We build small six-axis robot arms for light assembly and need one motorised joint, complete with its controller, for the wrist and elbow.
Please design a hollow-shaft robot joint actuator, through whose centre the arm's own cables run.

1. Quantity: 1,500 a year.
2. Torque at the output: 31 Nm rated, 70 Nm peak, and 143 Nm momentarily in a collision.
3. Speed: 180 degrees a second, with endless rotation.
4. Payload: 10 kg with its centre 0.3 m from the joint, in any direction.
5. Room: 90 mm in diameter and 75 mm long over the joint's own connectors. Mass: 1.25 kg at most.
6. Cable passage: a 16 mm bundle, straight through. The cables must not touch anything that turns at motor speed.
7. Output side: the next link has a 60 mm recess and sixteen M3 screws on a 54 mm circle. They use an 18-degree raster whose four places at 90 degrees to each other stay free.
8. Fixed side: the previous link has twelve M3 screws on a 74 mm circle, 30 degrees apart. Both links bolt on from the output end.
9. With the supply off, the joint must hold 70 Nm.
10. Supply: 48 V DC, plus or minus 10%, with a motor of the 146 W class. Power and CAN bus must pass on to the next joint.
11. At power-up the joint must know its angle and its count of turns, even if it was moved while off. The arm has a 3.6 V backup cell for this.
12. The arm has two separate 24 V stop circuits. Either one alone must remove torque and stop the joint from moving.
13. Protection: IP54, indoors.
14. The maker is a precision turning and milling shop. It has no moulds or casting dies, and assembles by hand with one small press.

The designer's answer:

**What the brief fixes**

Heights run from the output face towards the rear. The payload needs 10 × 9.81 × 0.3 = 29.4 Nm, so the 31 Nm rating governs the drive. A collision of 143 Nm governs the bolted joints. The 16 mm bundle governs everything near the axis, because each layer round it pushes the next one out.

**1. A gear that leaves the centre open**

- Direct drive loses. A rotor of 60 mm diameter and 50 mm length, at 30 kPa of magnetic shear, gives 2π × 0.03² × 0.05 × 30,000 = 8.5 Nm.
- A planetary gear loses on length. Round the cables its sun wheel is about 24 mm across, and the ring wheel can be about 70. One stage then gives 1 + 70/24 = 3.9, so a ratio near 100 takes four stages.
- A size 17 strain wave set does it in one stage. I take the hat type, whose flexible spline is held by an outer brim and leaves the middle free.

The 79.6 mm brim is clamped to the frame and the circular spline drives the output. With 200 and 202 teeth the ratio is 202/2 = 101, so 30 rpm at the output is 3,030 rpm at the motor.

**2. Carrying the link**

One crossed roller bearing, 48 × 80 × 17 mm, replaces a spaced pair of ball bearings. Its rollers lie 20.6 mm behind the output face. The payload's moment there is 98 N × 0.321 m = 31.5 Nm. The equivalent load is 98 + 2 × 31.5/0.060 = 1,148 N, against a static rating of 16,300 N.

The customer's screws also close the torque path. At 143 Nm the sixteen on the 54 circle carry 143/0.027/16 = 331 N each, and the twelve on the 74 circle 322 N each. With 3 kN of preload and friction of 0.15, a screw holds 450 N. The arm builder must therefore use high-strength screws and tighten them fully.

**3. A motor in a short ring**

A frameless motor wraps round the axis: 68 mm outside, 44.8 mm stator bore, 8 mm stack, 0.4 mm air gap. Its rated 0.465 Nm asks for 0.465/(2π × 0.0224² × 0.008) = 18 kPa of shear.

| | Motor | Less seal drag (estimate) | At output, × 101 × 0.72 |
|---|---|---|---|
| Rated, 3.3 A | 0.465 Nm | 0.43 Nm | 31.3 Nm |
| Peak, 8 A | 1.12 Nm | 1.085 Nm | 78.9 Nm |

The gear efficiency of 72% is an estimate, and the rated margin is only 1%.

The shaft runs in two thin ball bearings, 30 × 37 × 4 and 25 × 32 × 4 mm, with centres 26.6 mm apart. Both lie on the motor's side of the wave generator, so the rotor is already guided when it meets the gear. A wave washer preloads the front one.

**4. Keeping cables off the fast shaft**

The bore of the motor shaft would pass the cables at π × 0.021 × 50.5 = 3.3 m/s. A fixed tube would need support from the rear alone. I press an aluminium tube into the output flange, where it turns at output speed, and carry its rear end in a sealed bearing on the cover. It has an 18 mm bore and 0.47 mm of air to the shaft all round.

**5. Holding with the power off**

A brake on the output would need 70/(2 × 0.022 × 0.25) = 6,400 N of clamping force. On the motor shaft it holds 70/101 = 0.69 Nm, so it goes there.

Four springs of 25 N/mm, compressed by 0.85 mm, press with 85 N. The two friction faces have mean radii of 21.1 and 22.25 mm. At a cautious friction of 0.25 they hold 85 × 0.25 × 0.04335 × 101 = 93 Nm at the output. Three ground spacers set the 0.15 mm gap.

With the gap closed the springs push with 100 N. The coil's pull across the open gap, hot and at 43 V, is estimated at 145 N.

**6. Two angles in one thin layer**

A ring on the motor shaft and a ring on the output tube are each read across 0.4 mm. Both read heads lie in one plane between the rings, one reading forward and one rearward. Stacked heads would add at least a 1 mm board. The output head also counts turns from the arm's cell.

**7. Drive, leads and stop circuits**

The drive is a ring board, 72 mm outside and 28 mm inside, just under the cover. Six transistors press through a thermal pad on a thick part of the cover, which has cooling pins cut into its rear face.

- Two power plugs and two CAN sockets pass supply and bus on.
- Three motor phases and the thermistor end in pins that enter the board as it is lowered.
- The brake's twin lead and two five-core encoder cables rise through notches in the board's rim and plug into sockets on its top side. No internal lead crosses a moving joint.
- One stop circuit disables the gate driver and opens the brake's low switch. The other cuts the supply of gate driver and brake. Either one lets the springs close.

**8. Keeping grease in**

Lip seals close the roller bearing and both ends of the gear space. The two on the motor shaft are fluororubber; the larger track runs at π × 0.028 × 50.5 = 4.4 m/s. O-rings seal both faces of the brim and of the circular spline.

**Making**

- Housing, rear ring, rear cover, seal plate and output tube: 6061-T6, turned, and milled or drilled where needed. The housing's gear-side seats are turned in one chucking, so that stator and brake share an axis.
- Output flange and brake hub: 7075-T6, turned and milled.
- Motor shaft: 42CrMo4, turned, its seal tracks induction hardened, its seats ground in one holding.
- Rotor yoke and brake body: S235, turned, the body also milled. Bearing spacer: 11SMnPb30, turned and ground.
- Armature and counterplate: DC01 sheet, laser cut and ground, because the friction ring needs flat faces and the armature's thickness counts in the gap.
- Friction ring: moulded lining sheet, milled on both faces. Brake spacers: stainless steel 303, ground in sets of three. Springs: coiled.
- Boards: FR4. Thermal pad: die-cut silicone.
- Bought: gear set, bearings, motor, brake coil, encoder rings, seals, connectors, screws.

**Assembly**

1. Join roller bearing, seal and circular spline, then add the flexible spline and its O-rings.
2. Build the brake on the bench. Its four ears are unevenly spaced, so it enters the housing one way only.
3. Fit front bearing, seal plate, rotor and spacer to the shaft.
4. Bond the stator into the housing, screw in the brake, and press in the shaft on a mandrel that guides the magnets.
5. Lower the motor on the gear and tighten twelve M2.5 screws.
6. Press in the wave generator from the front, then fit the output flange.
7. From the rear add brake hub, motor encoder ring, read heads and standoffs, then press in the tube with its ring and bearing.
8. Fit the drive and plug three leads. Add rear ring and cover, with elastic sealant on the ring's shoulder and the cover's rim, and close with four M3 screws.
9. Calibrate, run in and test the brake.

For service, four screws free the rear. No blade enters the cover's 0.04 mm seam, so screws in the cover's four M3 threads pull it off and tear the sealant, which is renewed at closing. With three plugs and four more screws out, the drive lifts off its pins. Read heads and brake lie under the pressed-in tube and are a workshop job.

**Check against the brief**

- Rated 31 Nm: to be tested; 31.3 Nm calculated. The gear's real efficiency and the way out for 71 W of heat (3.5 A × 48 V − 31 Nm × 3.14 rad/s) must be worked out first.
- Peak 70 Nm: to be tested; 78.9 Nm calculated from the motor.
- Momentary 143 Nm: to be tested, above all the gear teeth; the link screws hold by calculation at 3 kN of preload.
- 180 degrees a second: to be tested at 43 V, after the motor's maker confirms its voltage: 0.14 Nm/A at 3,030 rpm gives 36 V between lines for rms amperes, but 51 V for peak ones. Endless rotation: met by the joint, which has no stop; the arm's own cables in the bore may limit the turns.
- Payload: bearing met, at 1.1 of 16.3 kN; drive torque as above.
- Room: met without the boot that IP54 calls for, 80 mm by 68.2 mm over the joint's power plugs; the arm's mating plugs need room behind them. Mass: met, 1.09 kg.
- Cable passage: met, 18 mm throughout.
- Link faces: hole patterns met, sixteen M3 on 54 mm and twelve on 74 mm, all from the output end. The recess's tolerance and depth must be asked of the buyer: the flange is 60 mm too, and the fixed face lies 9.5 mm behind its front.
- Holding 70 Nm: met, 93 Nm at friction 0.25.
- Supply: the motor is a 48 V, 146 W type; the 10% range is to be tested, above all the brake's release when hot.
- Power and bus passed on: bus met; power met up to the plugs' 15 A for the whole chain. That feeds four joints at 3.5 A rated on 48 V, but only three on 43 V, where each draws 3.9 A for the same power. Six at full load need a second feed.
- Angle, turns and stop circuits: laid out, to be tested; the circuit diagrams aren't in the model yet, and the stopping angle under payload has to be worked out.
- IP54: missed at the rear, where the cover's windows are open round the sockets. The rear ring and cover have no gaskets, and the ring's seams are 0.1 mm wide at the housing and 0.04 mm at the cover, so elastic sealant fills both. The boards are to be coated, but before release the joint needs its own boot over the connectors, clear of the bore and the cooling pins. The model still lacks this boot, the sealant and the coating. How it seals round the arm's leads, and whether it keeps within the 75 mm, has to be worked out, and the joint tested against dust and splashing water with the arm's plugs in place.
- Quantity and tooling: no piece needs a mould or die-casting tool from the maker. Laser cutting, grinding, hardening, coating, springs and boards lie outside turning and milling and go to suppliers. The hours for 1,500 a year and the press forces are still to be calculated.

Two further weak spots remain. At a friction of 0.45 the brake holds 167 Nm, so it may not slip to protect the gear in a collision. Springs of 70 N in all would hold 77 Nm at 0.25 and 138 Nm at 0.45, and the gear's own friction adds to both; this change, with the springs' tolerance and that friction, must be settled before release. The output encoder's gap depends on a chain of faces through flange, gear and bearing, and must be checked on every joint; the chain's tolerances must first be added up against the 0.4 mm.

design.py (build123d, millimetres) builds the pieces and their assembly, and ends with product, the parts list, where each made piece names the folder of its shop programs. Its other words: bodies: what moves as one, the first standing still; joins: how the copies of a body hold; joints: a tree, each at 0 in the pose drawn; after: joints that move first; stops: copies that meet at the end of a range; couples: gears, screws, belts and cables; springs: their two ends; cables: drawn only; order: each copy with the way it comes from, and how far; show: about six seconds of the product at work; stands: false if it is held, hung or bolted down; mounted: what a wall, door or bench holds; part_of: the larger machine; carries: the load of its use; yearly: how many are made in a year; spec: the ratings, loads, sizes and flows of such a product; drives: what moves each axis; tools: tool points with their payload; unit: two parts of one bought reducer or screw. Part 1 of 2:

FILE: design.py
"""Hollow-shaft robot joint, size 80: frameless motor, strain wave gear 101:1, brake, two encoders and servo drive."""

from math import cos, radians, sin, sqrt, tan

from build123d import *


# Heights are measured from the output face, angles from +x. Rings are built on the axis, at their own height.

# Outside
body_d, length, bore_d = 80, 64.2, 18
output_d, flange_top = 60, 4
race_bottom, race_top, race_chamfer = 9.5, 26, 1
brim_d = 79.6
housing_bottom, housing_top = 28.5, 56.2
cover_d = 70
tick_angles, tick_w, tick_h, tick_depth = (211, 265, 283, 301), 1, 2.3, 0.7

# Fits, on the diameter
slip, pilot_play, bond, stator_bond = 0.04, 0.02, 0.05, 0.1
bearing_grip, cam_grip, yoke_grip, tube_grip, plate_grip = 0.01, 0.03, 0.05, 0.06, 0.09
pitch = {1.6: 0.35, 2: 0.4, 2.5: 0.45, 3: 0.5}
clear = {1.6: 1.8, 2: 2.2, 2.5: 2.9, 3: 3.4}

# Output and mounting faces, to the bolt pattern of size 17 hat gear units
output_pcd, mount_pcd, mount_hole_d = 54, 74, 3.5
flange_screw_angles = range(49, 391, 90)
load_angles = [a for a in range(31, 391, 18) if a not in flange_screw_angles]
spline_screw_angles = range(76, 436, 90)
flange_dowel_angles = (112, 292)
mount_angles, gear_screw_angles = range(0, 360, 30), range(15, 360, 30)
gear_dowel_angle, dowel_d, dowel_length, short_dowel, dowel_depth = 97.5, 2, 8, 4, 3.5
mount_thread, gear_thread, race_thread, gear_screw_seat = 8, 6, 7, 13.5
flange_dowel_z, gear_dowel_z = 1.2, 23.2
dowel_slot = (2.4, dowel_d + slip)  # radial: the pilot centres the flange, and its dowels only clock it
face_relief_d, face_relief = 48, 0.2
flange_screw_head_d = 4.5  # ISO 10642

# Strain wave gear and crossed roller bearing; a spigot under the flexspline's brim centres it in the outer race
spline_top, spline_pilot_d, spline_recess_d = 9.5, 48, 46
teeth_bottom, teeth_top, teeth_d = 7, 14, 43.2
flex_bore, flex_wall, brim_bore = 41.9, 0.3, 65
spigot_bore, spigot_bottom, spigot_top, race_recess_z = 62.6, 24.8, 26.9, 24.6
wave_bottom, wave_top, cam_bore, cam_d = 7.3, 13.5, 26, 33.2
roller_d, roller_z, roller_pcd, rollers = 4.5, 20.6, 60, 40
output_seal = (60, 67, 4)  # shaft, seat, width
o_ring_cord, o_ring_gland, o_ring_room = 1, 0.78, 1.35  # squeezed by 22%
brim_o_ring, spline_o_ring, flange_o_ring, gland_d, flange_gland_d = 67, 48, 47, 66.4, 49.1
gland_rim_d = gland_d + 2 * o_ring_room

# Motor shaft; both its bearings sit on the motor's side, and both its seals run on its hardened, ground tracks
front_bearing, front_bearing_z = (30, 37, 4), 14.7  # 6706
rear_bearing, rear_bearing_z = (25, 32, 4), 41.3  # 6705
shaft_seal, shaft_seal_z = (28, 35, 4), 20.5
tube_seal, tube_seal_z = (25, 32, 4), 2.5
front_bearing_top, rear_bearing_top = front_bearing_z + front_bearing[2], rear_bearing_z + rear_bearing[2]
shaft_seal_top, flange_hub_top = shaft_seal_z + shaft_seal[2], tube_seal_z + tube_seal[2]
shaft_bottom, shaft_top, shaft_bore, shaft_mouth_d, yoke_seat_d, collar_d = 3.2, 48.1, 21, 22.8, 25.5, 32.2
front_journal_d, rear_journal_d = front_bearing[0] + bearing_grip, rear_bearing[0] + bearing_grip  # k5
front_journal_top, rear_journal_z = front_bearing_top + 0.4, rear_bearing_z - 0.3
collar_root = 0.5  # the collar's foot is eased for the quench
hub_d, hub_seat_d, hub_flats, hub_seat_z = 27, 24, 23, rear_bearing_top - 0.2
plate_d, plate_bottom, plate_web_top, plate_top = 69, 27, 28.3, 30.3
plate_bore, plate_recess_d, nose_d, nose_bottom = 29.5, 62.6, 40.4, 14.5
front_washer, tube_washer, washer_room = (34.8, 36.8, 0.25), (20.1, 22.1, 0.15), 0.7  # bore, diameter, strip
washer_seat = front_bearing_top + washer_room
plate_land = housing_bottom + 0.1  # the housing, not the plate, clamps the brim
snap_groove_d, snap_w = 33.2, 1

# Output tube; its rear end carries the output encoder's ring and runs in a sealed bearing on the cover
tube_d, tube_bottom, flange_hub_d = 20, 1, 22.2
tube_bearing, tube_bearing_z = (20, 27, 4), 53.3  # 6704
tube_washer_seat = tube_bearing_z + tube_bearing[2] + washer_room
cup_d, cup_bottom, cup_floor, cup_top = 29.4, 52.3, 53.1, 56.3
cup_bore = tube_bearing[1] - bearing_grip  # M6
tube_flange_d, tube_flange_z, tube_flange_top = 44, 54.8, 56

# Motor; a pin in its stator's back clocks it in the housing
stator_d, stator_bore, slot_d, stator_teeth, tooth_w = 68, 44.8, 62, 18, 3.6
stack_bottom, stack_top, end_turn = 31, 39, 2
winding_top = stack_top + end_turn + 0.1
yoke_d, yoke_bottom, magnet_t, poles = 40, 30.2, 1.8, 20
yoke_recess_d, yoke_web_top, winding_room_d = 36, 34.7, 66.8
key_angle, key_z, keyway_w, keyway_top = 22.5, 30.5, 2.2, 34.8
pin_r, pin_top, pin_block_h, receptacle_h = 31.3, 58.4, 4.9, 4.2  # the phases and the thermistor end in pins that reach up into the drive
phase_angle, phase_pitch, phase_pin_d, phase_block, phase_hole = 297, 3.96, 1.5, (2.8, 11), 2.5
thermistor_angle, thermistor_pitch, thermistor_pin_d, thermistor_block, thermistor_hole = 124, 2.54, 1, (2.6, 5), 1.9

# Inside of the housing: four bays between the screw lugs, each with two ledges and a pocket down to the brake's shelf
shelf_bottom, shelf_top, shelf_bore = 41.6, 44.8, 58
bay_d, bay_corner, lug_w, lug_thread = 74, 3.5, 7.2, 6.5
head_z, head_pocket, drive_ledge, drive_pocket, ledge_thread = 50.8, 32, 51, 52, 4.8  # height of the ledges, degrees between them
notch_r, shelf_notches, notch_floor = 33.8, [(phase_angle, 12.6), (thermistor_angle, 6.4)], shelf_bottom - 0.3  # angle, width
ring_pilot_d, ring_bottom, ring_bay_d, ring_bay_top, ring_corner = 76, 55.2, 73, 59.1, 1.6

# Brake; its springs press with 85 N and hold 93 Nm at the output at a friction of only 0.25;
# the coil, hot and on 43 V, pulls with 145 N
brake_face, brake_gap, brake_plate_t, lining_t = 46.2, 0.15, 1.2, 1.5
armature_z = brake_face + brake_gap
lining_z = armature_z + brake_plate_t
counterplate_z = lining_z + lining_t
brake_plate_d, armature_bore, laser_play = 57.5, 33, 0.35
lining_d, lining_bore = 48.4, 36
coil_bore, coil_d, coil_floor = 37, 48, 42.8
brake_r, brake_screw_angles, spring_angles = 26.4, (90, 210, 330), range(45, 360, 90)
brake_boss_d, brake_boss_bottom = 35.4, 39.5
brake_back_d, brake_back_bottom = 46, 40.8  # thicker iron for the flux under the coil, inside the stator's end turns
brake_spacer_d, spacer_seat_d, spacer_seat_z = 3.8, 3.85, brake_face - 1
ear_angles, ear_r, ear_w, ear_tip_d = (15, 105, 195, 267), 31.6, 6.4, 69  # uneven, so that the brake goes in one way only
ear_cut_z = shelf_top - 0.2
spring_d, spring_wire, spring_coils, spring_free, spring_floor, spring_pocket_d = 3.2, 0.6, 3, 4.8, 42.4, 3.4
spring_fitted = armature_z - spring_floor
arms, arm_w, arm_tip_d, arm_bottom, arm_top = 6, 4.6, 39.6, 47.8, 48.7
arm_play, arm_notch_r, counterplate_bore = 0.15, 20.8, arm_tip_d + 1  # the hub goes into the closed brake
brake_lead_angle, lead_slot_w, lead_slot_floor = 280.5, 2, 44.9

# Encoders, each read across 0.4 by a head on two dowels
small_ring_d, small_ring_t, small_pilot_d, small_pilot_z = 33.5, 0.8, 25, 48.15
small_track_r, large_track_r = 13.5, 24.25  # midway between the two tracks of each ring
large_ring_bore, large_ring_d, large_ring_bottom, large_ring_top = 35, 55, 53.1, 55.6
ring_screw_r, ring_screw_angles, small_countersink_d = 19.4, range(0, 360, 60), 3.6  # ISO 2009 M1.6
head_t, head_rim_r, head_socket_r = 1, 36.6, 32
head_screw_r, head_screw_spread, head_dowel_r, head_dowel_spread, head_dowel_z, head_dowel_hole = 32, 27, 33.5, 21, 48, 2.05
head_angles = motor_head_angle, output_head_angle = 195, 15

# Rear cover
cover_screw_r, cover_screw_angles, cover_screw_seat, cover_screw_pocket = 32, range(60, 420, 90), 62, 6.2
accessory_angles, accessory_thread, accessory_mouth = [a + 26.5 for a in cover_screw_angles], 3.6, 3.6
bore_holes = [(11.3, a) for a in (49, 146, 270.5)]  # radius, angle
face_holes = [(12.9, 112), (14, 333.5), (25.7, 180), (25.2, 242), (17.6, 235)]
small_thread, small_mouth = 2.4, 2.4
power_angle, battery_angle, can_angle, io_angle = 222, 211, 66.5, 40
windows = [  # direction; from and to along it; from and to across it
    (power_angle, 20.3, 31.9, -5.8, 5.8),
    (battery_angle, 22, 32.7, -10.1, -3),
    (can_angle, 17.2, 22.2, 7.6, 26),
    (can_angle, 20, 25.3, 10, 23.3),
    (io_angle, 21.6, 27.5, -10.4, 15),
    (io_angle, 25, 30.2, -6.3, 4.2),
    (io_angle, 21, 25, -10.4, 7.4),
]
window_corner, window_chamfer, relief_inset, bore_chamfer = 1.1, 0.3, 0.7, 0.75
screw_land_d = 6.6  # under the pockets' floors the windows leave this ring whole round each screw
field_r, field_angle, field_heading, field_depth = 21.7, 299.5, 303, 2.8
long_slots, long_slot_pitch, long_slot = 3, 3.2, (21.6, 2.2)
cross_slots, cross_slot_pitch, cross_slot = 5, 4.4, (10.6, 1)

# Under the cover: the drive stands on the housing, and is plugged from above before ring and cover go on
board_angle, board_d, board_bore, board_z, board_t = 30, 72, 28, 57, 1.6
board_top = board_z + board_t
drive_bay_angles = (105, 285)
standoff_r, standoff_spread, standoff_flats, standoff_thread = 31, 31, 3.5, 4
cover_seat, cover_bottom, ceiling, cavity_d, cover_hub_d, cover_shoulder_d = 58.9, 53.5, 61.8, 66.8, 26.4, 23
sink_z, sink_w, sink_angle = 60.35, 15.2, board_angle - 90
fet_columns, low_fet_y, high_fet_y = (-4.9, 0, 4.9), -20.5, -26.1
pad_size, pad_corner, pad_t = (14.4, 10.4), 1, 1  # squeezed by a quarter

# Plugs and sockets; the makes of the signal sockets
xt30_size, xt30_h, xt30_pitch, xt30_r, xt30_across = (10.2, 5.2), 9.6, 5, 26.2, (-2.65, 2.65)  # Amass XT30UPB-M
gh_pitch, gh_depth, gh_h = 1.25, 4.25, 4.05  # JST GH
sh_pitch, sh_depth, sh_h, sh_plug_h = 1, 2.9, 4.25, 2  # JST SH
plug_grip = 0.04  # friction lock: a plug is this much wider than its socket
xt30_hole = 1.8

# The leads of the brake and both encoders rise through notches in the drive's rim
lead_d, lead_bend, lead_notch_w = 1, 3.1, 2.5
riser_r, link_turn, brake_riser_r = 33, -30.5, 32.5


def polar(r, angle, z=0):
    return (r * cos(radians(angle)), r * sin(radians(angle)), z)


def spot(angle, along, across=0, z=0):
    """A place so far along a direction and so far across it, with its x axis in that direction."""
    return Rot(0, 0, angle) * Pos(along, across, z)


def around(r, angles, z=0):
    return [spot(a, r, 0, z) for a in angles]


flip = Rot(180, 0, 0)
power_places = [spot(power_angle, xt30_r, across, board_top) for across in xt30_across]
can_places = [spot(can_angle, 19.7, across, board_top) for across in (12.6, 19.8)]
io_place = spot(io_angle, 24.7, -1.1, board_top)
serial_place = spot(io_angle, 23.8, 11.4, board_top)
battery_place = spot(battery_angle, 26.9, -6.4, board_top) * Rot(0, 0, 90)
phase_place, thermistor_place = around(pin_r, (phase_angle, thermistor_angle))
phase_pins = [phase_place * Pos(0, k * phase_pitch) for k in (-1, 0, 1)]
thermistor_pins = [thermistor_place * Pos(0, k * thermistor_pitch / 2) for k in (-1, 1)]
link_risers = around(riser_r, [a + link_turn for a in head_angles])
brake_riser = Pos(polar(brake_riser_r, brake_lead_angle)) * Rot(0, 0, sink_angle)  # its socket lies along the heat sink
risers = [brake_riser, *link_risers]
lying = Rot(0, 90, 0) * Rot(0, 0, 180)
socket_setback = sh_h + sh_plug_h + lead_bend
brake_place, *link_places = (p * Pos(-socket_setback, 0, board_top + sh_depth / 2) * lying for p in risers)
head_socket_places = [spot(a, head_socket_r, 0, head_z + head_t + sh_depth / 2) * Rot(0, 0, -90) * lying for a in head_angles]


def either_side(angles, spread):
    return [a + way * spread for a in angles for way in (-1, 1)]


head_screw_angles, head_dowel_angles = either_side(head_angles, head_screw_spread), either_side(head_angles, head_dowel_spread)
standoff_angles = either_side(drive_bay_angles, standoff_spread)
key_place = spot(key_angle, stator_d / 2)


def corners(profile):
    """The (radius, z) corners of a profile that is given as (diameter, z) or (diameter, z, chamfer)."""
    points = [Vector(p[0] / 2, p[1]) for p in profile]
    out = []
    for k, (point, given) in enumerate(zip(points, profile)):
        sides = (points[k - 1], points[(k + 1) % len(points)])
        out += [point + (side - point).normalized() * given[2] for side in sides] if len(given) > 2 else [point]
    return [(p.X, p.Y) for p in out]


def half_section(profile):
    with BuildSketch(Plane.XZ) as section:
        Polygon(*corners(profile), align=None)
    return section.sketch


def sleeve(bore, d, bottom, top, *chamfer_size):
    """The profile of a plain ring."""
    return [(x, z, *chamfer_size) for x, z in ((bore, bottom), (d, bottom), (d, top), (bore, top))]


def at_height(z, sketch):
    return sketch.moved(Pos(0, 0, z))


def drill_depth(size, thread):
    return thread + 2 * pitch[size]


def tapped_hole(size, thread, point=118):
    """The room of a blind tapped hole, from z = 0 downward."""
    core, depth = size - pitch[size], drill_depth(size, thread)
    tip = core / 2 / tan(radians(point / 2))
    with BuildPart() as hole:
        revolve(half_section([(0, -depth - tip), (core, -depth), (core, -thread), (size, -thread), (size, 0), (0, 0)]), Axis.Z)
    return hole.part


def cut_holes(places, d, depth):
    """Cuts a flat-ended hole from each place upward."""
    with Locations(*places):
        Cylinder(d / 2, depth, align=(Align.CENTER, Align.CENTER, Align.MIN), mode=Mode.SUBTRACT)


def on_circle(vertices, d):
    return [v for v in vertices if abs(sqrt(v.X ** 2 + v.Y ** 2) - d / 2) < 1e-4]


# ---------------------------------------------------------------- housing, ring and cover

housing_profile = [
    (plate_d, housing_bottom, 0.3), (body_d, housing_bottom, 0.2), (body_d, housing_top, 0.15), (ring_pilot_d, housing_top, 0.3),
    (ring_pilot_d, ring_bottom), (shelf_bore, ring_bottom, 0.3), (shelf_bore, shelf_bottom), (winding_room_d, shelf_bottom),
    (winding_room_d, stack_top), (stator_d, stack_top), (stator_d, plate_top), (plate_d, plate_top)]


def bays(d, corner):
    """A circle less the four lugs of the cover screws."""
    with BuildSketch() as room:
        with Locations(Rot(0, 0, cover_screw_angles[0])):
            Circle(d / 2)
        with Locations(*around(cover_screw_r + 5, cover_screw_angles)):
            SlotCenterToCenter(10, lug_w, mode=Mode.SUBTRACT)
        fillet(on_circle(room.vertices(), d), corner)
    return room.sketch


def sectors(angles, spread):
    """Parts of the bays, each so many degrees wide, open to the bore."""
    with BuildSketch() as room:
        Circle(shelf_bore / 2 - 7)
        with Locations(*around(0, angles)):
            Polygon((0, 0), polar(body_d, -spread / 2)[:2], polar(body_d, spread / 2)[:2], align=None)
        with Locations(Rot(0, 0, cover_screw_angles[0])):
            Circle(bay_d / 2, mode=Mode.INTERSECT)
        fillet(on_circle(room.vertices(), bay_d), bay_corner)
    return room.sketch


def head_bays():
    with BuildSketch() as room:
        add(bays(bay_d, bay_corner))
        with Locations(*around(0, [a - 45 for a in drive_bay_angles])):
            Rectangle(body_d, body_d, align=(Align.MIN, Align.MIN), mode=Mode.SUBTRACT)
    return room.sketch


def pin_ways():
    """Ways through the shelf for the pins of the phases and the thermistor."""
    with BuildSketch() as notches:
        for angle, width in shelf_notches:
            with Locations(spot(angle, notch_r - 5)):
                RectangleRounded(10, width, 2.2)
    return notches.sketch


def keyway():
    with BuildSketch() as way:
        with Locations(key_place * Pos(-dowel_d / 2, 0)):
            SlotCenterToCenter(dowel_d, keyway_w)
    return way.sketch


def make_housing():
    with BuildPart() as housing:
        revolve(half_section(housing_profile), Axis.Z)
        for floor, room in ((drive_ledge, bays(bay_d, bay_corner)), (head_z, head_bays()),
                            (shelf_top, sectors(head_angles, head_pocket)), (shelf_top, sectors(drive_bay_angles, drive_pocket))):
            extrude(at_height(floor, room), housing_top - floor, dir=(0, 0, 1), mode=Mode.SUBTRACT)
        extrude(at_height(notch_floor, pin_ways()), shelf_top - notch_floor, mode=Mode.SUBTRACT)
        extrude(at_height(housing_bottom, keyway()), keyway_top - housing_bottom, mode=Mode.SUBTRACT)
        cut_holes(around(ear_r, ear_angles, shelf_bottom), 2, shelf_top - shelf_bottom)
        for angles, size, thread in ((mount_angles, 3, mount_thread), (gear_screw_angles, 2.5, gear_thread)):
            hole = tapped_hole(size, thread)
            with Locations(*[p * flip for p in around(mount_pcd / 2, angles, housing_bottom)]):
                add(hole, mode=Mode.SUBTRACT)
        cut_holes(around(mount_pcd / 2, [gear_dowel_angle], housing_bottom), dowel_d, dowel_depth)
        cut_holes(around(head_dowel_r, head_dowel_angles, head_z - dowel_depth), dowel_d, dowel_depth)
        hole = tapped_hole(2, ledge_thread)
        with Locations(*around(head_screw_r, head_screw_angles, head_z), *around(standoff_r, standoff_angles, drive_ledge)):
            add(hole, mode=Mode.SUBTRACT)
        hole = tapped_hole(3, lug_thread)
        with Locations(*around(cover_screw_r, cover_screw_angles, ring_bottom)):
            add(hole, mode=Mode.SUBTRACT)
    return housing.part


seam = 0.1  # the ring seats on the lugs, not at the seam
ring_profile = [
    (shelf_bore, ring_bottom), (ring_pilot_d - slip, ring_bottom, 0.3), (ring_pilot_d - slip, housing_top + seam),
    (body_d, housing_top + seam, 0.15), (body_d, length, 0.3), (cover_d, length, 0.5), (cover_d, cover_seat), (shelf_bore, cover_seat)]


def make_rear_ring():
    with BuildPart() as ring:
        revolve(half_section(ring_profile), Axis.Z)
        extrude(at_height(ring_bottom, bays(ring_bay_d, ring_corner)), ring_bay_top - ring_bottom, mode=Mode.SUBTRACT)  # four ears
        cut_holes(around(cover_screw_r, cover_screw_angles, ring_bottom), clear[3], cover_seat - ring_bottom)
    return ring.part


cover_profile = [
    (bore_d, cover_bottom, 0.2), (tube_bearing[0] - pilot_play, cover_bottom, 0.3), (tube_bearing[0] - pilot_play, tube_washer_seat),
    (cover_shoulder_d, tube_washer_seat, 0.2), (cover_shoulder_d, cover_seat), (cover_d - 2 * slip, cover_seat, 0.3),
    (cover_d - 2 * slip, length, 0.5), (bore_d, length, bore_chamfer)]


def cover_cavity(deeper_part):
    """The room over the drive, between hub, rim and screw bosses; its deeper part spares the heat sink and the small threads."""
    bosses = [(cover_screw_r, a, 8) for a in cover_screw_angles] + [(cover_screw_r, a, 5.6) for a in accessory_angles]
    with BuildSketch() as room:
        with Locations(Rot(0, 0, sink_angle)):
            Circle(cavity_d / 2)
            Circle(cover_hub_d / 2, mode=Mode.SUBTRACT)
            if deeper_part:
                Rectangle(cover_d / 2, sink_w, align=(Align.MIN, Align.CENTER), mode=Mode.SUBTRACT)
                bosses += [(r, a, 4) for r, a in face_holes]
        for r, angle, width in bosses:
            toward_wall = 5 if r > (cavity_d + cover_hub_d) / 4 else -5
            with Locations(spot(angle, r + toward_wall)):
                SlotCenterToCenter(10, width, mode=Mode.SUBTRACT)
        offset(amount=-1.6)
        offset(amount=1.6)  # corners for a 3 mm cutter
    return room.sketch


def cover_windows():
    with BuildSketch() as openings:
        for angle, near, far, right, left in windows:
            with Locations(spot(angle, (near + far) / 2, (right + left) / 2)):
                RectangleRounded(far - near, left - right, window_corner)
                if angle == power_angle:  # reliefs for the plugs' square corners
                    with GridLocations(far - near - 2 * relief_inset, left - right - 2 * relief_inset, 2, 2):
                        Circle(window_corner)
    return openings.sketch


def lower_windows():
    """The windows under the floors of the screw pockets."""
    with BuildSketch() as openings:
        add(cover_windows())
        with Locations(*around(cover_screw_r, cover_screw_angles)):
            Circle(screw_land_d / 2, mode=Mode.SUBTRACT)
        screw = Vector(polar(cover_screw_r, cover_screw_angles[0]))
        fillet(openings.vertices().sort_by_distance(screw)[:2], window_corner)
    return openings.sketch


field_place = Pos(polar(field_r, field_angle)) * Rot(0, 0, field_heading)


def field_long_slots():
    """With the cross slots these leave eight cooling pins, and twelve teeth round them."""
    with BuildSketch() as slots:
        with GridLocations(0, long_slot_pitch, 1, long_slots):
            SlotOverall(*long_slot)
    return slots.sketch.moved(field_place)


def field_cross_slots():
    with BuildSketch() as slots:
        with GridLocations(cross_slot_pitch, 0, cross_slots, 1):
            SlotOverall(*cross_slot, rotation=90)
    return slots.sketch.moved(field_place)


def screw_pockets():
    with BuildSketch() as pockets:
        with Locations(*around(cover_screw_r + 2.5, cover_screw_angles)):
            SlotCenterToCenter(5, cover_screw_pocket)
    return pockets.sketch


def make_rear_cover():
    accessories, small_holes = around(cover_screw_r, accessory_angles, length), [polar(r, a, length) for r, a in bore_holes + face_holes]
    with BuildPart() as cover:
        revolve(half_section(cover_profile), Axis.Z)
        extrude(at_height(sink_z, cover_cavity(True)), ceiling - sink_z, dir=(0, 0, 1), mode=Mode.SUBTRACT)
        extrude(at_height(cover_seat, cover_cavity(False)), sink_z - cover_seat, dir=(0, 0, 1), mode=Mode.SUBTRACT)
        extrude(at_height(cover_seat, lower_windows()), cover_screw_seat - cover_seat, mode=Mode.SUBTRACT)
        extrude(at_height(cover_screw_seat, cover_windows()), length - cover_screw_seat, mode=Mode.SUBTRACT)
        extrude(at_height(cover_screw_seat, screw_pockets()), length - cover_screw_seat, mode=Mode.SUBTRACT)
        outside = cover.faces().sort_by(Axis.Z)[-1]
        chamfer(outside.edges().filter_by(lambda edge: edge.geom_type == GeomType.LINE or edge.radius < bore_d / 2), window_chamfer)
        extrude(at_height(length, field_long_slots()), -field_depth, mode=Mode.SUBTRACT)
        extrude(at_height(length, field_cross_slots()), -field_depth, mode=Mode.SUBTRACT)
        cut_holes(around(cover_screw_r, cover_screw_angles, cover_seat), clear[3], length - cover_seat)
        for places, size, thread, mouth in ((accessories, 3, accessory_thread, accessory_mouth), (small_holes, 2, small_thread, small_mouth)):
            hole = tapped_hole(size, thread, 180)
            with Locations(*places):
                add(hole, mode=Mode.SUBTRACT)
                CounterSinkHole(size / 2, mouth / 2, thread, 90)
    return cover.part


# ---------------------------------------------------------------- output

flange_profile = [
    (bore_d, face_relief, 0.4), (face_relief_d - 2 * face_relief, face_relief), (face_relief_d, 0), (output_d, 0, 0.15), (output_d, flange_top, 0.15),
    (spline_recess_d - slip, flange_top), (spline_recess_d - slip, flange_hub_top, 0.4), (tube_d, flange_hub_top, 0.3),
    (tube_d, tube_bottom), (bore_d, tube_bottom)]
seal_pocket_profile = [
    (flange_hub_d, tube_seal_z), (tube_seal[1], tube_seal_z), (tube_seal[1], flange_hub_top - 0.3),
    (tube_seal[1] + 0.6, flange_hub_top), (flange_hub_d, flange_hub_top)]


def dowel_slots():
    with BuildSketch() as slots:
        with Locations(*around(output_pcd / 2, flange_dowel_angles)):
            SlotOverall(*dowel_slot)
    return slots.sketch


def make_output_flange():
    with BuildPart() as flange:
        revolve(half_section(flange_profile), Axis.Z)
        revolve(half_section(seal_pocket_profile), Axis.Z, mode=Mode.SUBTRACT)
        revolve(half_section(sleeve(spline_recess_d - slip, flange_gland_d, flange_top - o_ring_gland, flange_top)), Axis.Z, mode=Mode.SUBTRACT)
        cut_holes(around(output_pcd / 2, load_angles), clear[3], flange_top)
        extrude(dowel_slots(), flange_top, mode=Mode.SUBTRACT)
        with Locations(*[p * flip for p in around(output_pcd / 2, flange_screw_angles)]):
            CounterSinkHole(clear[2] / 2, flange_screw_head_d / 2, flange_top, 90)
        with BuildSketch():
            with Locations(*around(output_d / 2, tick_angles)):
                SlotOverall(2 * tick_depth, tick_w)
        extrude(amount=tick_h, mode=Mode.SUBTRACT)
    return flange.part


tube_profile = [
    (bore_d, tube_bottom), (tube_d + tube_grip, tube_bottom, 0.3), (tube_d + tube_grip, cup_bottom),
    (large_ring_bore - pilot_play, cup_bottom, 0.3), (large_ring_bore - pilot_play, tube_flange_z),
    (tube_flange_d, tube_flange_z, 0.2), (tube_flange_d, tube_flange_top, 0.2), (cup_d, tube_flange_top), (cup_d, cup_top),
    (cup_bore, cup_top, 0.3), (cup_bore, tube_bearing_z), (tube_bearing[1] - 2.2, tube_bearing_z),
    (tube_bearing[1] - 2.2, cup_floor), (bore_d, cup_floor, 0.2)]


def make_output_tube():
    with BuildPart() as tube:
        revolve(half_section(tube_profile), Axis.Z)
        with Locations(*around(ring_screw_r, ring_screw_angles, tube_flange_top)):
            CounterSinkHole(clear[1.6] / 2, small_countersink_d / 2, tube_flange_top - tube_flange_z, 90)
    return tube.part


# ---------------------------------------------------------------- motor shaft

shaft_profile = [
    (shaft_mouth_d, shaft_bottom), (tube_seal[0], shaft_bottom, 0.5), (tube_seal[0], wave_bottom),
    (cam_bore + cam_grip, wave_bottom, 0.3), (cam_bore + cam_grip, wave_top, collar_root), (collar_d, wave_top, 0.2), (collar_d, front_bearing_z, 0.2),
    (front_journal_d, front_bearing_z), (front_journal_d, front_journal_top, 0.3), (shaft_seal[0], front_journal_top),
    (shaft_seal[0], yoke_bottom, 0.5), (yoke_seat_d + yoke_grip, yoke_bottom), (yoke_seat_d + yoke_grip, rear_journal_z - 0.3),
    (rear_journal_d, rear_journal_z), (rear_journal_d, hub_seat_z, 0.3), (hub_seat_d - bond, hub_seat_z),
    (hub_seat_d - bond, shaft_top, 0.3), (shaft_bore, shaft_top, 0.2), (shaft_bore, wave_bottom + 0.5), (shaft_mouth_d, flange_hub_top + 0.4)]


def make_motor_shaft():
    with BuildPart() as shaft:
        revolve(half_section(shaft_profile), Axis.Z)
        with Locations(*around((hub_flats - bond) / 2, (0, 180), hub_seat_z)):
            Box(2, 12, 6, align=(Align.MIN, Align.CENTER, Align.MIN), mode=Mode.SUBTRACT)
    return shaft.part


bearing_spacer_profile = sleeve(yoke_seat_d + 0.1, yoke_seat_d + 2.1, yoke_web_top, rear_bearing_z)


def make_bearing_spacer():
    with BuildPart() as spacer:
        revolve(half_section(bearing_spacer_profile), Axis.Z)
    return spacer.part


yoke_profile = [
    (yoke_seat_d, yoke_bottom, 0.4), (yoke_d + 2, yoke_bottom, 0.2), (yoke_d + 2, stack_bottom), (yoke_d - bond, stack_bottom),
    (yoke_d - bond, stack_top, 0.3), (yoke_recess_d, stack_top, 0.3), (yoke_recess_d, yoke_web_top), (yoke_seat_d, yoke_web_top, 0.2)]


def make_rotor_yoke():
    with BuildPart() as yoke:
        revolve(half_section(yoke_profile), Axis.Z)
    return yoke.part


front_seat_d = front_bearing[1] + bearing_grip  # the outer ring slides under its wave washer
seal_plate_profile = [
    (front_seat_d, nose_bottom, 0.3), (nose_d, nose_bottom, 0.3), (nose_d, plate_bottom), (brim_bore - pilot_play, plate_bottom, 0.3),
    (brim_bore - pilot_play, plate_land), (plate_d + plate_grip, plate_land), (plate_d + plate_grip, plate_top, 0.25),
    (plate_recess_d, plate_top, 0.2), (plate_recess_d, plate_web_top), (plate_bore, plate_web_top, 0.2), (plate_bore, shaft_seal_top),
    (shaft_seal[1], shaft_seal_top), (shaft_seal[1], washer_seat, 0.3), (front_seat_d, washer_seat)]


def make_seal_plate():
    with BuildPart() as plate:
        revolve(half_section(seal_plate_profile), Axis.Z)
    return plate.part


# ---------------------------------------------------------------- brake

brake_body_profile = [
    (rear_bearing[1], brake_boss_bottom, 0.3), (brake_boss_d, brake_boss_bottom, 0.2), (brake_boss_d, brake_back_bottom),
    (brake_back_d, brake_back_bottom, 0.2), (brake_back_d, shelf_bottom), (shelf_bore - slip, shelf_bottom, 0.3),
    (shelf_bore - slip, shelf_top), (ear_tip_d, shelf_top), (ear_tip_d, brake_face), (rear_bearing[1] - 2, brake_face, 0.2),
    (rear_bearing[1] - 2, rear_bearing_top), (rear_bearing[1], rear_bearing_top)]


def star(d, angles, width, tip_d, corner):
    """A disc with straight arms that reach past tip_d."""
    with BuildSketch() as outline:
        with Locations(Rot(0, 0, angles[0])):
            Circle(d / 2)
        with Locations(*around(0, angles)):
            Rectangle(tip_d / 2 + 0.5, width, align=(Align.MIN, Align.CENTER))
        fillet(on_circle(outline.vertices(), d), corner)
    return outline.sketch


def brake_ears():
    return star(brake_plate_d, ear_angles, ear_w, ear_tip_d, 2.6)


def make_brake_body():
    with BuildPart() as body:
        revolve(half_section(brake_body_profile), Axis.Z)
        with BuildSketch(Plane.XY.offset(ear_cut_z)):
            Circle(body_d / 2)
            add(brake_ears(), mode=Mode.SUBTRACT)
        extrude(amount=brake_face - ear_cut_z, mode=Mode.SUBTRACT)
        revolve(half_section(sleeve(rear_bearing[0], snap_groove_d, rear_bearing_z - snap_w, rear_bearing_z)), Axis.Z, mode=Mode.SUBTRACT)
        revolve(half_section(sleeve(coil_bore, coil_d, coil_floor, brake_face)), Axis.Z, mode=Mode.SUBTRACT)
        cut_holes(around(brake_r, spring_angles, spring_floor), spring_pocket_d, brake_face - spring_floor)
        cut_holes(around(brake_r, brake_screw_angles, spacer_seat_z), spacer_seat_d, brake_face - spacer_seat_z)
        cut_holes(around(brake_r, brake_screw_angles, shelf_bottom), 2, brake_face - shelf_bottom)
        cut_holes(around(ear_r, ear_angles, shelf_top), clear[2], brake_face - shelf_top)
        with Locations(spot(brake_lead_angle, coil_d / 2 - 1, 0, lead_slot_floor)):
            Box(8, lead_slot_w, 2, align=(Align.MIN, Align.CENTER, Align.MIN), mode=Mode.SUBTRACT)
    return body.part


def make_armature():
    with BuildPart() as armature:
        with BuildSketch():
            Circle(brake_plate_d / 2)
            Circle(armature_bore / 2, mode=Mode.SUBTRACT)
            with Locations(*around(brake_r + 2, brake_screw_angles)):
                SlotCenterToCenter(4, brake_spacer_d + laser_play, mode=Mode.SUBTRACT)
        extrude(amount=brake_plate_t)
    return armature.part


def make_counterplate():
    with BuildPart() as plate:
        with BuildSketch():
            Circle(brake_plate_d / 2)
            Circle(counterplate_bore / 2, mode=Mode.SUBTRACT)
            with Locations(*around(brake_r, brake_screw_angles)):
                Circle((2 + laser_play) / 2, mode=Mode.SUBTRACT)
        extrude(amount=brake_plate_t)
    return plate.part


def make_friction_ring():
    with BuildPart() as lining:
        with BuildSketch():
            Circle(lining_d / 2)
            Circle(lining_bore / 2, mode=Mode.SUBTRACT)
            with PolarLocations(arm_notch_r - 3, arms):
                RectangleRounded(6, arm_w + arm_play, 1.05, mode=Mode.SUBTRACT)
        extrude(amount=lining_t)
    return lining.part


brake_hub_profile = [
    (hub_flats - 1, rear_bearing_top), (hub_d, rear_bearing_top, 0.2), (hub_d, arm_bottom), (arm_tip_d, arm_bottom),
    (arm_tip_d, arm_top), (small_pilot_d, arm_top, 0.1), (small_pilot_d, small_pilot_z), (hub_flats - 1, small_pilot_z)]


def hub_arms():
    return star(small_ring_d - 1, range(0, 360, 360 // arms), arm_w, arm_tip_d, 1.6)


def hub_bore():
    with BuildSketch() as bore:
        Circle(hub_seat_d / 2)
        Rectangle(hub_flats, hub_seat_d, mode=Mode.INTERSECT)
    return bore.sketch


def make_brake_hub():
    with BuildPart() as hub:
        revolve(half_section(brake_hub_profile), Axis.Z)
        extrude(hub_arms(), arm_top, mode=Mode.INTERSECT)
        extrude(hub_bore(), arm_top, mode=Mode.SUBTRACT)
    return hub.part


brake_spacer_profile = sleeve(clear[2], brake_spacer_d, 0, counterplate_z - spacer_seat_z)


def make_brake_spacer():
    with BuildPart() as spacer:
        revolve(half_section(brake_spacer_profile), Axis.Z)
    return spacer.part


def make_brake_spring():
    with BuildPart() as spring:
        revolve(half_section(sleeve(spring_d - 2 * spring_wire, spring_d, 0, spring_fitted)), Axis.Z)
    return spring.part


# ---------------------------------------------------------------- boards

def on_board(place):
    """Where a place lies in the drive board's own x and y."""
    return tuple((Rot(0, 0, -board_angle) * place).position)[:2]


def make_drive_board():
    into_board = Rot(0, 0, -board_angle)
    with BuildPart() as board:
        with BuildSketch():
            Circle(board_d / 2)
            Circle(board_bore / 2, mode=Mode.SUBTRACT)
            with Locations(*[into_board * p for p in around(cover_screw_r + 5, cover_screw_angles)]):
                SlotCenterToCenter(10, lug_w + 1.2, mode=Mode.SUBTRACT)
            with Locations(*[into_board * p * Pos(2.5, 0) for p in risers]):
                SlotCenterToCenter(6, lead_notch_w, mode=Mode.SUBTRACT)
            for places, d in ((around(standoff_r, standoff_angles), clear[2]), (phase_pins, phase_hole), (thermistor_pins, thermistor_hole),
                              ([p * Pos(k * xt30_pitch / 2, 0) for p in power_places for k in (-1, 1)], xt30_hole)):
                with Locations(*map(on_board, places)):
                    Circle(d / 2, mode=Mode.SUBTRACT)
        extrude(amount=board_t)
    return board.part


head_holes, head_dowel_holes = around(head_screw_r, either_side([0], head_screw_spread)), around(head_dowel_r, either_side([0], head_dowel_spread))


def make_motor_head():
    inner_edge, half_width = shaft_bore / 2, 18  # it ends at its chip, so that a bowed board stays clear of the tube's cup
    with BuildPart() as board:
        with BuildSketch():
            with Locations((inner_edge, 0)):
                Rectangle(head_rim_r, 2 * half_width, align=(Align.MIN, Align.CENTER))
            Circle(head_rim_r, mode=Mode.INTERSECT)
            with Locations(polar(brake_r, brake_screw_angles[1] - motor_head_angle)):
                Circle(2.4, mode=Mode.SUBTRACT)  # clears a screw of the brake
        extrude(amount=head_t)
        cut_holes(head_holes, clear[2], head_t)
        cut_holes(head_dowel_holes, head_dowel_hole, head_t)
    return board.part


def make_output_head():
    inner_r, half_angle = 19.5, 32.5
    with BuildPart() as board:
        with BuildSketch():
            Circle(head_rim_r)
            Circle(inner_r, mode=Mode.SUBTRACT)
            Polygon((0, 0), polar(body_d, -half_angle)[:2], polar(body_d, half_angle)[:2], align=None, mode=Mode.INTERSECT)
        extrude(amount=head_t)
        cut_holes(head_holes, clear[2], head_t)
        cut_holes(head_dowel_holes, head_dowel_hole, head_t)
    return board.part


def make_thermal_pad():
    with BuildPart() as pad:
        with BuildSketch():
            RectangleRounded(*pad_size, pad_corner)
        extrude(amount=pad_t)
    return pad.part


# ---------------------------------------------------------------- bought: gear and bearings

def raceway(reach):
    """The square groove that the crossed rollers run in."""
    return [(roller_pcd, roller_z - reach), (roller_pcd + 2 * reach, roller_z), (roller_pcd, roller_z + reach), (roller_pcd - 2 * reach, roller_z)]


def make_outer_race():
    seal_top, gland_floor = spline_top + output_seal[2], race_top - o_ring_gland
    with BuildPart() as race:
        revolve(half_section([
            (output_seal[1], race_bottom, 0.4), (body_d, race_bottom, race_chamfer), (body_d, race_top, 0.3),
            (gland_rim_d, race_top), (gland_rim_d, gland_floor),
            (gland_d, gland_floor), (gland_d, race_top), (brim_bore, race_top, 0.2), (brim_bore, race_recess_z), (roller_pcd + 1, race_recess_z),
            (roller_pcd + 1, 16.5), (brim_bore, 16.5), (brim_bore, seal_top), (output_seal[1], seal_top)]), Axis.Z)
        revolve(half_section(raceway(roller_d / sqrt(2) + 0.02)), Axis.Z, mode=Mode.SUBTRACT)
        cut_holes(around(mount_pcd / 2, mount_angles, race_bottom), mount_hole_d, race_top - race_bottom)
        cut_holes(around(mount_pcd / 2, gear_screw_angles, race_bottom), clear[2.5], race_top - race_bottom)
        cut_holes(around(mount_pcd / 2, gear_screw_angles, race_bottom), 4.7, gear_screw_seat - race_bottom)
        cut_holes(around(mount_pcd / 2, [gear_dowel_angle], gear_dowel_z), dowel_d, dowel_length)
    return race.part


def make_inner_race():
    gland_rim, gland_top = spline_pilot_d - pilot_play + 2 * o_ring_gland, spline_top + o_ring_room
    with BuildPart() as race:
        revolve(half_section([
            (spline_pilot_d, gland_top, 0.2), (gland_rim, gland_top), (gland_rim, spline_top),
            (output_d, spline_top, 0.3), (output_d, teeth_top), (roller_pcd - 1, teeth_top + 0.5),
            (roller_pcd - 1, race_top - 0.8), (spline_pilot_d, race_top - 0.8, 0.5)]), Axis.Z)
        revolve(half_section(raceway(roller_d / sqrt(2) - 0.3)), Axis.Z, mode=Mode.SUBTRACT)
        with Locations(*[spot(k * 360 / rollers, roller_pcd / 2 - 0.03, 0, roller_z) * Rot(0, 45 if k % 2 else -45, 0) for k in range(rollers)]):
            Cylinder(roller_d / 2, roller_d - 0.2)
        cut_holes(around(output_pcd / 2, load_angles, spline_top), 3, race_thread)
        cut_holes(around(output_pcd / 2, [*flange_screw_angles, *spline_screw_angles], spline_top), 2, race_thread)
    return race.part


spline_screw_seat = flange_top + 2.3


def make_circular_spline():
    with BuildPart() as spline:  # 202 teeth, not drawn
        revolve(half_section([
            (spline_recess_d, flange_top, 0.3), (output_d, flange_top, 0.2), (output_d, spline_top, 0.2), (spline_pilot_d - pilot_play, spline_top),
            (spline_pilot_d - pilot_play, teeth_top, 0.3), (teeth_d, teeth_top, 0.3), (teeth_d, teeth_bottom), (spline_recess_d, teeth_bottom)]), Axis.Z)
        for angles, d in ((load_angles, clear[3]), (flange_screw_angles, clear[2]), (spline_screw_angles, clear[2]), (flange_dowel_angles, dowel_d)):
            cut_holes(around(output_pcd / 2, angles, flange_top), d, spline_top - flange_top)
        cut_holes(around(output_pcd / 2, spline_screw_angles, flange_top), 4, spline_screw_seat - flange_top)
    return spline.part


def make_flexspline():
    tube_out, diaphragm_top, gland_floor = flex_bore + 2 * flex_wall, race_top + 0.4, plate_land - o_ring_gland
    with BuildPart() as spline:  # drawn round and without its 200 teeth
        revolve(half_section([
            (flex_bore, teeth_bottom), (teeth_d - 0.1, teeth_bottom), (teeth_d - 0.1, teeth_top + 1), (tube_out, teeth_top + 2), (tube_out, race_top, 0.6),
            (spigot_bore, race_top), (spigot_bore, spigot_bottom), (brim_bore - pilot_play, spigot_bottom, 0.3), (brim_bore - pilot_play, race_top),
            (brim_d, race_top, 0.15), (brim_d, housing_bottom, 0.15), (gland_rim_d, housing_bottom), (gland_rim_d, gland_floor),
            (gland_d, gland_floor), (gland_d, housing_bottom), (brim_bore, housing_bottom, 0.3), (brim_bore, spigot_top),
            (spigot_bore, spigot_top), (spigot_bore, diaphragm_top), (flex_bore, diaphragm_top, 0.8)]), Axis.Z)
        for angles, d in ((mount_angles, mount_hole_d), (gear_screw_angles, clear[2.5]), ([gear_dowel_angle], dowel_d)):
            cut_holes(around(mount_pcd / 2, angles, race_top), d, housing_bottom - race_top)
    return spline.part


def make_wave_generator():
    with BuildPart() as generator:  # the gear maker's ground cam in its flexible ball bearing, drawn round
        revolve(half_section(sleeve(cam_bore, cam_d, wave_bottom, wave_top, collar_root + 0.2)), Axis.Z)
        revolve(half_section(sleeve(flex_bore - 2.7, flex_bore - 0.1, wave_bottom, wave_top, 0.2)), Axis.Z)
        with Locations((0, 0, (wave_bottom + wave_top) / 2)), PolarLocations(18.1, 23):
            Sphere(1.7, rotation=(0, 0, 90))
    return generator.part


def balls_or_track(bore, d, width, turning):
    """The balls are drawn with the ring that turns; the other ring has their track."""
    with Locations((0, 0, width / 2)):
        if turning:
            with PolarLocations((bore + d) / 4, 18):
                Sphere(1, rotation=(0, 0, 90))
        else:
            Torus((bore + d) / 4, 1.02, mode=Mode.SUBTRACT)


def make_inner_ring(bore, d, width, turning=True):
    with BuildPart() as ring:
        revolve(half_section(sleeve(bore, bore + 2.2, 0, width, 0.2)), Axis.Z)
        balls_or_track(bore, d, width, turning)
    return ring.part


def make_outer_ring(bore, d, width, turning=False):
    with BuildPart() as ring:
        revolve(half_section(sleeve(d - 2.2, d, 0, width, 0.2)), Axis.Z)
        for z in (0.3, width - 0.6):
            revolve(half_section(sleeve(bore + 2.3, d - 1, z, z + 0.3)), Axis.Z)  # shields or seals
        balls_or_track(bore, d, width, turning)
    return ring.part


def make_lip_seal(shaft, seat, width):
    """The lip points down and is drawn 0.1 into the shaft."""
    with BuildPart() as seal:
        revolve(half_section([
            (seat - 1.6, 0), (seat, 0, 0.3), (seat, width, 0.3), (shaft + 0.8, width), (shaft + 0.8, 2.2), (shaft - 0.2, 1),
            (shaft + 0.8, 0.4), (shaft + 2.2, 0.4), (shaft + 2.2, width - 1), (seat - 1.6, width - 1)]), Axis.Z)
    return seal.part


def make_o_ring(bore):
    with BuildPart() as ring:
        Torus((bore + o_ring_cord) / 2, o_ring_cord / 2)
    return ring.part


def make_wave_washer(bore, d, strip):
    waves, swing = 4, (washer_room + 0.2 - strip) / 2  # drawn 0.2 into the bearing that it presses on
    rims = [Edge.make_spline([Vector(polar(x / 2, a, swing * (1 - cos(radians(waves * a))))) for a in range(0, 360, 9)], periodic=True)
            for x in (bore, d)]
    with BuildPart() as washer:
        add(Solid.extrude(Face.make_surface_from_curves(*rims), (0, 0, strip)))
    return washer.part


def make_snap_ring():
    with BuildPart() as ring:
        revolve(half_section(sleeve(rear_bearing[1] - 1.8, snap_groove_d, 0, snap_w - 0.05)), Axis.Z, 340)
    return ring.part


# ---------------------------------------------------------------- bought: motor, coil and sensors

def make_stator():
    with BuildPart() as core:
        with BuildSketch(Plane.XY.offset(stack_bottom)):
            Circle((stator_d - stator_bond) / 2)
            Circle(slot_d / 2, mode=Mode.SUBTRACT)
            with PolarLocations(stator_bore / 2 - 1, stator_teeth):
                Rectangle((slot_d - stator_bore) / 2 + 2, tooth_w, align=(Align.MIN, Align.CENTER))
                Rectangle(2, 6.2, align=(Align.MIN, Align.CENTER))  # pole shoe
            Circle(stator_bore / 2, mode=Mode.SUBTRACT)
        extrude(amount=stack_top - stack_bottom)
        chamfer(core.edges().filter_by(GeomType.CIRCLE).sort_by(SortBy.RADIUS)[-2:], 0.2)
        cut_holes([Pos(0, 0, stack_bottom) * key_place], dowel_d + bond, stack_top - stack_bottom)
    return core.part


def make_winding():
    stack = stack_top - stack_bottom
    with BuildPart() as coil:
        with BuildSketch(Plane.YZ.offset(stator_bore / 2 + 1.3)):
            RectangleRounded(tooth_w + 2 * end_turn, stack + 2 * end_turn, end_turn + 0.5)
            Rectangle(tooth_w, stack, mode=Mode.SUBTRACT)
        extrude(amount=6.7)
    with BuildPart() as winding:
        with Locations((0, 0, stack_bottom + stack / 2)), PolarLocations(0, stator_teeth):
            add(coil.part)
        revolve(half_section(sleeve(slot_d - 6, slot_d + 3, winding_top - 0.6, winding_top)), Axis.Z)  # connection ring
    return winding.part


def make_rotor_magnets():
    with BuildPart() as magnets:
        with BuildSketch(Plane.XY.offset(stack_bottom)):
            Circle(yoke_d / 2 + magnet_t)
            Circle(yoke_d / 2, mode=Mode.SUBTRACT)
            with PolarLocations(yoke_d / 2, poles):
                Rectangle(3 * magnet_t, 0.8, mode=Mode.SUBTRACT)
        extrude(amount=stack_top - stack_bottom)
        revolve(half_section(sleeve(yoke_d + 2 * magnet_t - 0.1, stator_bore - 0.8, stack_bottom, stack_top)), Axis.Z)  # glass fibre band
    return magnets.part


def make_brake_coil():
    with BuildPart() as coil:
        revolve(half_section(sleeve(coil_bore + 0.2, coil_d - 0.2, coil_floor, brake_face - 0.2, 0.2)), Axis.Z)
    return coil.part


def make_small_ring():
    with BuildPart() as ring:
        revolve(half_section([
            (shaft_bore, small_pilot_z + 0.1), (small_pilot_d - bond, small_pilot_z + 0.1, 0.1), (small_pilot_d - bond, arm_top),
            (small_ring_d, arm_top), (small_ring_d, arm_top + small_ring_t), (shaft_bore, arm_top + small_ring_t)]), Axis.Z)
    return ring.part


def make_large_ring():
    with BuildPart() as ring:
        revolve(half_section([
            (large_ring_bore, large_ring_bottom), (large_ring_d, large_ring_bottom), (large_ring_d, large_ring_top),
            (tube_flange_d + 0.6, large_ring_top), (tube_flange_d + 0.6, tube_flange_z), (large_ring_bore, tube_flange_z, 0.25)]), Axis.Z)
        cut_holes(around(ring_screw_r, ring_screw_angles, large_ring_bottom), 1.6, tube_flange_z - large_ring_bottom)
    return ring.part


standing = (Align.CENTER, Align.CENTER, Align.MIN)
hanging = (Align.CENTER, Align.CENTER, Align.MAX)


def make_chip(x, y, height):
    with BuildPart() as chip:
        Box(x, y, height, align=standing)
    return chip.part


# ---------------------------------------------------------------- bought: connectors and fasteners

def make_power_plug():
    with BuildPart() as plug:
        with BuildSketch() as shell:
            Rectangle(*xt30_size)
            ends = shell.vertices().group_by(Axis.X)
            fillet(ends[0], 2.5)  # the round end keys it
            fillet(shell.vertices().group_by(Axis.X)[-1], 0.4)
        extrude(amount=xt30_h)
        with BuildSketch(Plane.XY.offset(xt30_h)):
            add(shell.sketch)
            offset(amount=-0.6)
        extrude(amount=-6, mode=Mode.SUBTRACT)
        with GridLocations(xt30_pitch, 0, 2, 1):
            Cylinder(1, xt30_h - 0.7, align=standing)
            Cylinder(0.8, board_t + 0.6, align=hanging)
        with Locations((0, 0, xt30_h)), GridLocations(xt30_pitch, 0, 2, 1):
            Box(0.3, 2.2, 4, align=hanging, mode=Mode.SUBTRACT)
            Box(2.2, 0.3, 4, align=hanging, mode=Mode.SUBTRACT)
    return plug.part


def gh_size(ways):
    return (gh_depth, (ways - 1) * gh_pitch + 4.5, gh_h)


def sh_size(ways):
    return (sh_depth, (ways - 1) * sh_pitch + 3, sh_h)


def make_socket(size, ways, spacing):
    depth, width, height = size
    with BuildPart() as socket:
        Box(depth, width, height, align=standing)
        with Locations((0, 0, 1)):
            Box(depth - 1, width - 1.2, height, align=standing, mode=Mode.SUBTRACT)
        with Locations((depth / 2, 0, height)):
            Box(1.2, 1, 2, align=hanging, mode=Mode.SUBTRACT)  # keyway
        with GridLocations(0, spacing, 1, ways):
            Box(spacing / 4, spacing / 4, height - 1.2, align=standing)
    return socket.part


def make_plug(size, ways, spacing, proud):
    """The plug of a socket, in the socket's coordinates."""
    depth, width, height = size
    with BuildPart() as plug:
        with Locations((0, 0, height)):
            Box(depth - 0.1, width, proud, align=standing)
            Box(depth - 1, width - 1.2 + plug_grip, height - 1.2, align=hanging)
        with Locations((depth / 2 - 0.35, 0, height)):
            Box(0.5, 0.9, 1.8, align=hanging)  # key
        with GridLocations(0, spacing, 1, ways):
            Box(spacing / 4, spacing / 4, height - 1, align=standing, mode=Mode.SUBTRACT)
    return plug.part


def make_pin_block(size, ways, spacing, pin_d):
    """A block on the winding, with pins that are long enough to give a little."""
    with BuildPart() as block:
        Box(*size, pin_block_h, align=standing)
        fillet(block.edges().filter_by(Axis.Z), 1.2)
        with GridLocations(0, spacing, 1, ways):
            Cylinder(pin_d / 2, pin_top - winding_top, align=standing)
        chamfer(block.edges().group_by(Axis.Z)[-1], 0.3 * pin_d)
    return block.part


def make_receptacle(pin_d, hole):
    """A pin enters it from below; its collar lies under the board, on z = 0."""
    bore, d, mouth = pin_d - plug_grip, hole - 0.1, board_t - receptacle_h
    with BuildPart() as socket:
        revolve(half_section([(bore, mouth, 0.35), (d, mouth), (d, -0.4), (d + 0.4, -0.4), (d + 0.4, 0), (d, 0), (d, board_t), (bore, board_t)]), Axis.Z)
    return socket.part


def make_standoff():
    height = board_z - drive_ledge
    with BuildPart() as standoff:
        with BuildSketch():
            RegularPolygon(standoff_flats / 2, 6, major_radius=False, rotation=30)
        extrude(amount=height)
        Cylinder(1, standoff_thread, align=hanging)
        cut_holes([(0, 0, height - standoff_thread - 0.6)], 2, standoff_thread + 0.6)
    return standoff.part

def make_screw(size, shank, head_d, head_h, key):
    """A socket screw with a round head on z = 0."""
    with BuildPart() as screw:
        revolve(half_section([(0, -shank), (size, -shank, 0.12 * size), (size, 0), (head_d, 0), (head_d, head_h, 0.1 * size), (0, head_h)]), Axis.Z)
        with BuildSketch(Plane.XY.offset(head_h)):
            RegularPolygon(key / 2, 6, major_radius=False)
        extrude(amount=-0.55 * size, mode=Mode.SUBTRACT)
    return screw.part


def make_sunk_screw(size, overall, head_d, key, rim=0):
    head = [(size, (size - head_d) / 2 - rim), *[(head_d, z) for z in sorted({-rim, 0})]]
    with BuildPart() as screw:
        revolve(half_section([(0, -overall), (size, -overall, 0.1 * size), *head, (0, 0)]), Axis.Z)
        with BuildSketch():
            RegularPolygon(key / 2, 6, major_radius=False)
        extrude(amount=-0.44 * size, mode=Mode.SUBTRACT)
    return screw.part


def make_dowel(pin_length):
    with BuildPart() as pin:
        revolve(half_section([(0, 0), (dowel_d, 0, 0.2), (dowel_d, pin_length, 0.2), (0, pin_length)]), Axis.Z)
    return pin.part


if __name__ == "__main__":
    on_axis = Location()
    o_ring, dowel, short_pin = make_o_ring(brim_o_ring), make_dowel(dowel_length), make_dowel(short_dowel)
    spring, brake_spacer, standoff = make_brake_spring(), make_brake_spacer(), make_standoff()
    power_plug, mosfet = make_power_plug(), make_chip(3.3, 3.3, 1)
    phase_socket, thermistor_socket = make_receptacle(phase_pin_d, phase_hole), make_receptacle(thermistor_pin_d, thermistor_hole)
    can_socket = make_socket(gh_size(2), 2, gh_pitch)
    three_way_socket = make_socket(sh_size(3), 3, sh_pitch)
    link_socket, link_plug = make_socket(sh_size(5), 5, sh_pitch), make_plug(sh_size(5), 5, sh_pitch, sh_plug_h)
    cover_screw, gear_screw = make_screw(3, 12, 5.5, 3, 2.5), make_screw(2.5, 20, 4.5, 2.5, 2)
    m2x4, m2x8 = (make_screw(2, shank, 3.8, 2, 1.5) for shank in (4, 8))
    low_screw = make_screw(2, 5, 4, 0.5, 1.3)
    flange_screw = make_sunk_screw(2, 12, flange_screw_head_d, 1.3)
    encoder_screw = make_sunk_screw(1.6, 3, 3, 0.9, rim=0.3)
    assembly = Compound(children=[
        on_axis * make_housing(),  # Housing-1
        on_axis * make_rear_ring(),  # Rear ring-1
        on_axis * make_rear_cover(),  # Rear cover-1
        *[p * cover_screw for p in around(cover_screw_r, cover_screw_angles, cover_screw_seat)],  # Cover screw
        on_axis * make_outer_race(),  # Outer race-1
        on_axis * make_inner_race(),  # Inner race-1
        Pos(0, 0, spline_top + output_seal[2]) * flip * make_lip_seal(*output_seal),  # Output seal-1
        Pos(0, 0, spline_top + o_ring_cord / 2) * make_o_ring(spline_o_ring),  # Spline O-ring-1
        on_axis * make_circular_spline(),  # Circular spline-1
        *[p * flip * m2x8 for p in around(output_pcd / 2, spline_screw_angles, spline_screw_seat)],  # Spline screw
        on_axis * make_flexspline(),  # Flexspline-1
        on_axis * make_wave_generator(),  # Wave generator-1
        *[Pos(0, 0, z) * o_ring for z in (race_top - o_ring_gland / 2, plate_land - o_ring_gland / 2)],  # O-ring
        *[p * flip * gear_screw for p in around(mount_pcd / 2, gear_screw_angles, gear_screw_seat)],  # Gear screw
        spot(gear_dowel_angle, mount_pcd / 2, 0, gear_dowel_z) * dowel,  # Gear dowel-1
        on_axis * make_output_flange(),  # Output flange-1
        Pos(0, 0, flange_top - o_ring_gland / 2) * make_o_ring(flange_o_ring),  # Flange O-ring-1
        on_axis * make_output_tube(),  # Output tube-1
        *[p * dowel for p in around(output_pcd / 2, flange_dowel_angles, flange_dowel_z)],  # Flange dowel
        *[p * flip * flange_screw for p in around(output_pcd / 2, flange_screw_angles)],  # Flange screw
        on_axis * make_motor_shaft(),  # Motor shaft-1
        on_axis * make_bearing_spacer(),  # Bearing spacer-1
        Pos(0, 0, front_bearing_z) * make_inner_ring(*front_bearing),  # Front bearing inner-1
        Pos(0, 0, front_bearing_z) * make_outer_ring(*front_bearing),  # Front bearing outer-1
        Pos(0, 0, washer_seat) * flip * make_wave_washer(*front_washer),  # Wave washer-1
        Pos(0, 0, rear_bearing_z) * make_inner_ring(*rear_bearing),  # Rear bearing inner-1
        Pos(0, 0, rear_bearing_z) * make_outer_ring(*rear_bearing),  # Rear bearing outer-1
        Pos(0, 0, rear_bearing_z) * flip * make_snap_ring(),  # Snap ring-1
        Pos(0, 0, flange_hub_top) * flip * make_lip_seal(*tube_seal),  # Tube seal-1
        Pos(0, 0, shaft_seal_z) * make_lip_seal(*shaft_seal),  # Shaft seal-1
        on_axis * make_seal_plate(),  # Seal plate-1
        on_axis * make_rotor_yoke(),  # Rotor yoke-1
        on_axis * make_rotor_magnets(),  # Rotor magnets-1
        on_axis * make_stator(),  # Stator-1
        on_axis * make_winding(),  # Stator winding-1
        Pos(0, 0, key_z) * key_place * short_pin,  # Stator key-1
        Pos(0, 0, winding_top) * thermistor_place * make_pin_block(thermistor_block, 2, thermistor_pitch, thermistor_pin_d),  # Thermistor-1
        on_axis * make_brake_body(),  # Brake body-1
        on_axis * make_brake_coil(),  # Brake coil-1
        *[p * m2x4 for p in around(ear_r, ear_angles, brake_face)],  # Brake body screw
        *[p * spring for p in around(brake_r, spring_angles, spring_floor)],  # Brake spring
        *[p * brake_spacer for p in around(brake_r, brake_screw_angles, spacer_seat_z)],  # Brake spacer
        Pos(0, 0, armature_z) * make_armature(),  # Armature-1
        on_axis * make_brake_hub(),  # Brake hub-1
        Pos(0, 0, lining_z) * make_friction_ring(),  # Friction ring-1
        Pos(0, 0, counterplate_z) * make_counterplate(),  # Counterplate-1
        *[p * m2x8 for p in around(brake_r, brake_screw_angles, counterplate_z + brake_plate_t)],  # Counterplate screw
        on_axis * make_small_ring(),  # Motor encoder ring-1
        on_axis * make_large_ring(),  # Output encoder ring-1
        *[p * encoder_screw for p in around(ring_screw_r, ring_screw_angles, tube_flange_top)],  # Ring screw
        Pos(0, 0, tube_bearing_z) * make_inner_ring(*tube_bearing, turning=False),  # Tube bearing inner-1
        Pos(0, 0, tube_bearing_z) * make_outer_ring(*tube_bearing, turning=True),  # Tube bearing outer-1
        Pos(0, 0, tube_washer_seat) * flip * make_wave_washer(*tube_washer),  # Tube washer-1
        *[p * short_pin for p in around(head_dowel_r, head_dowel_angles, head_dowel_z)],  # Head dowel
        spot(motor_head_angle, 0, 0, head_z) * make_motor_head(),  # Motor read head-1
        spot(output_head_angle, 0, 0, head_z) * make_output_head(),  # Output read head-1
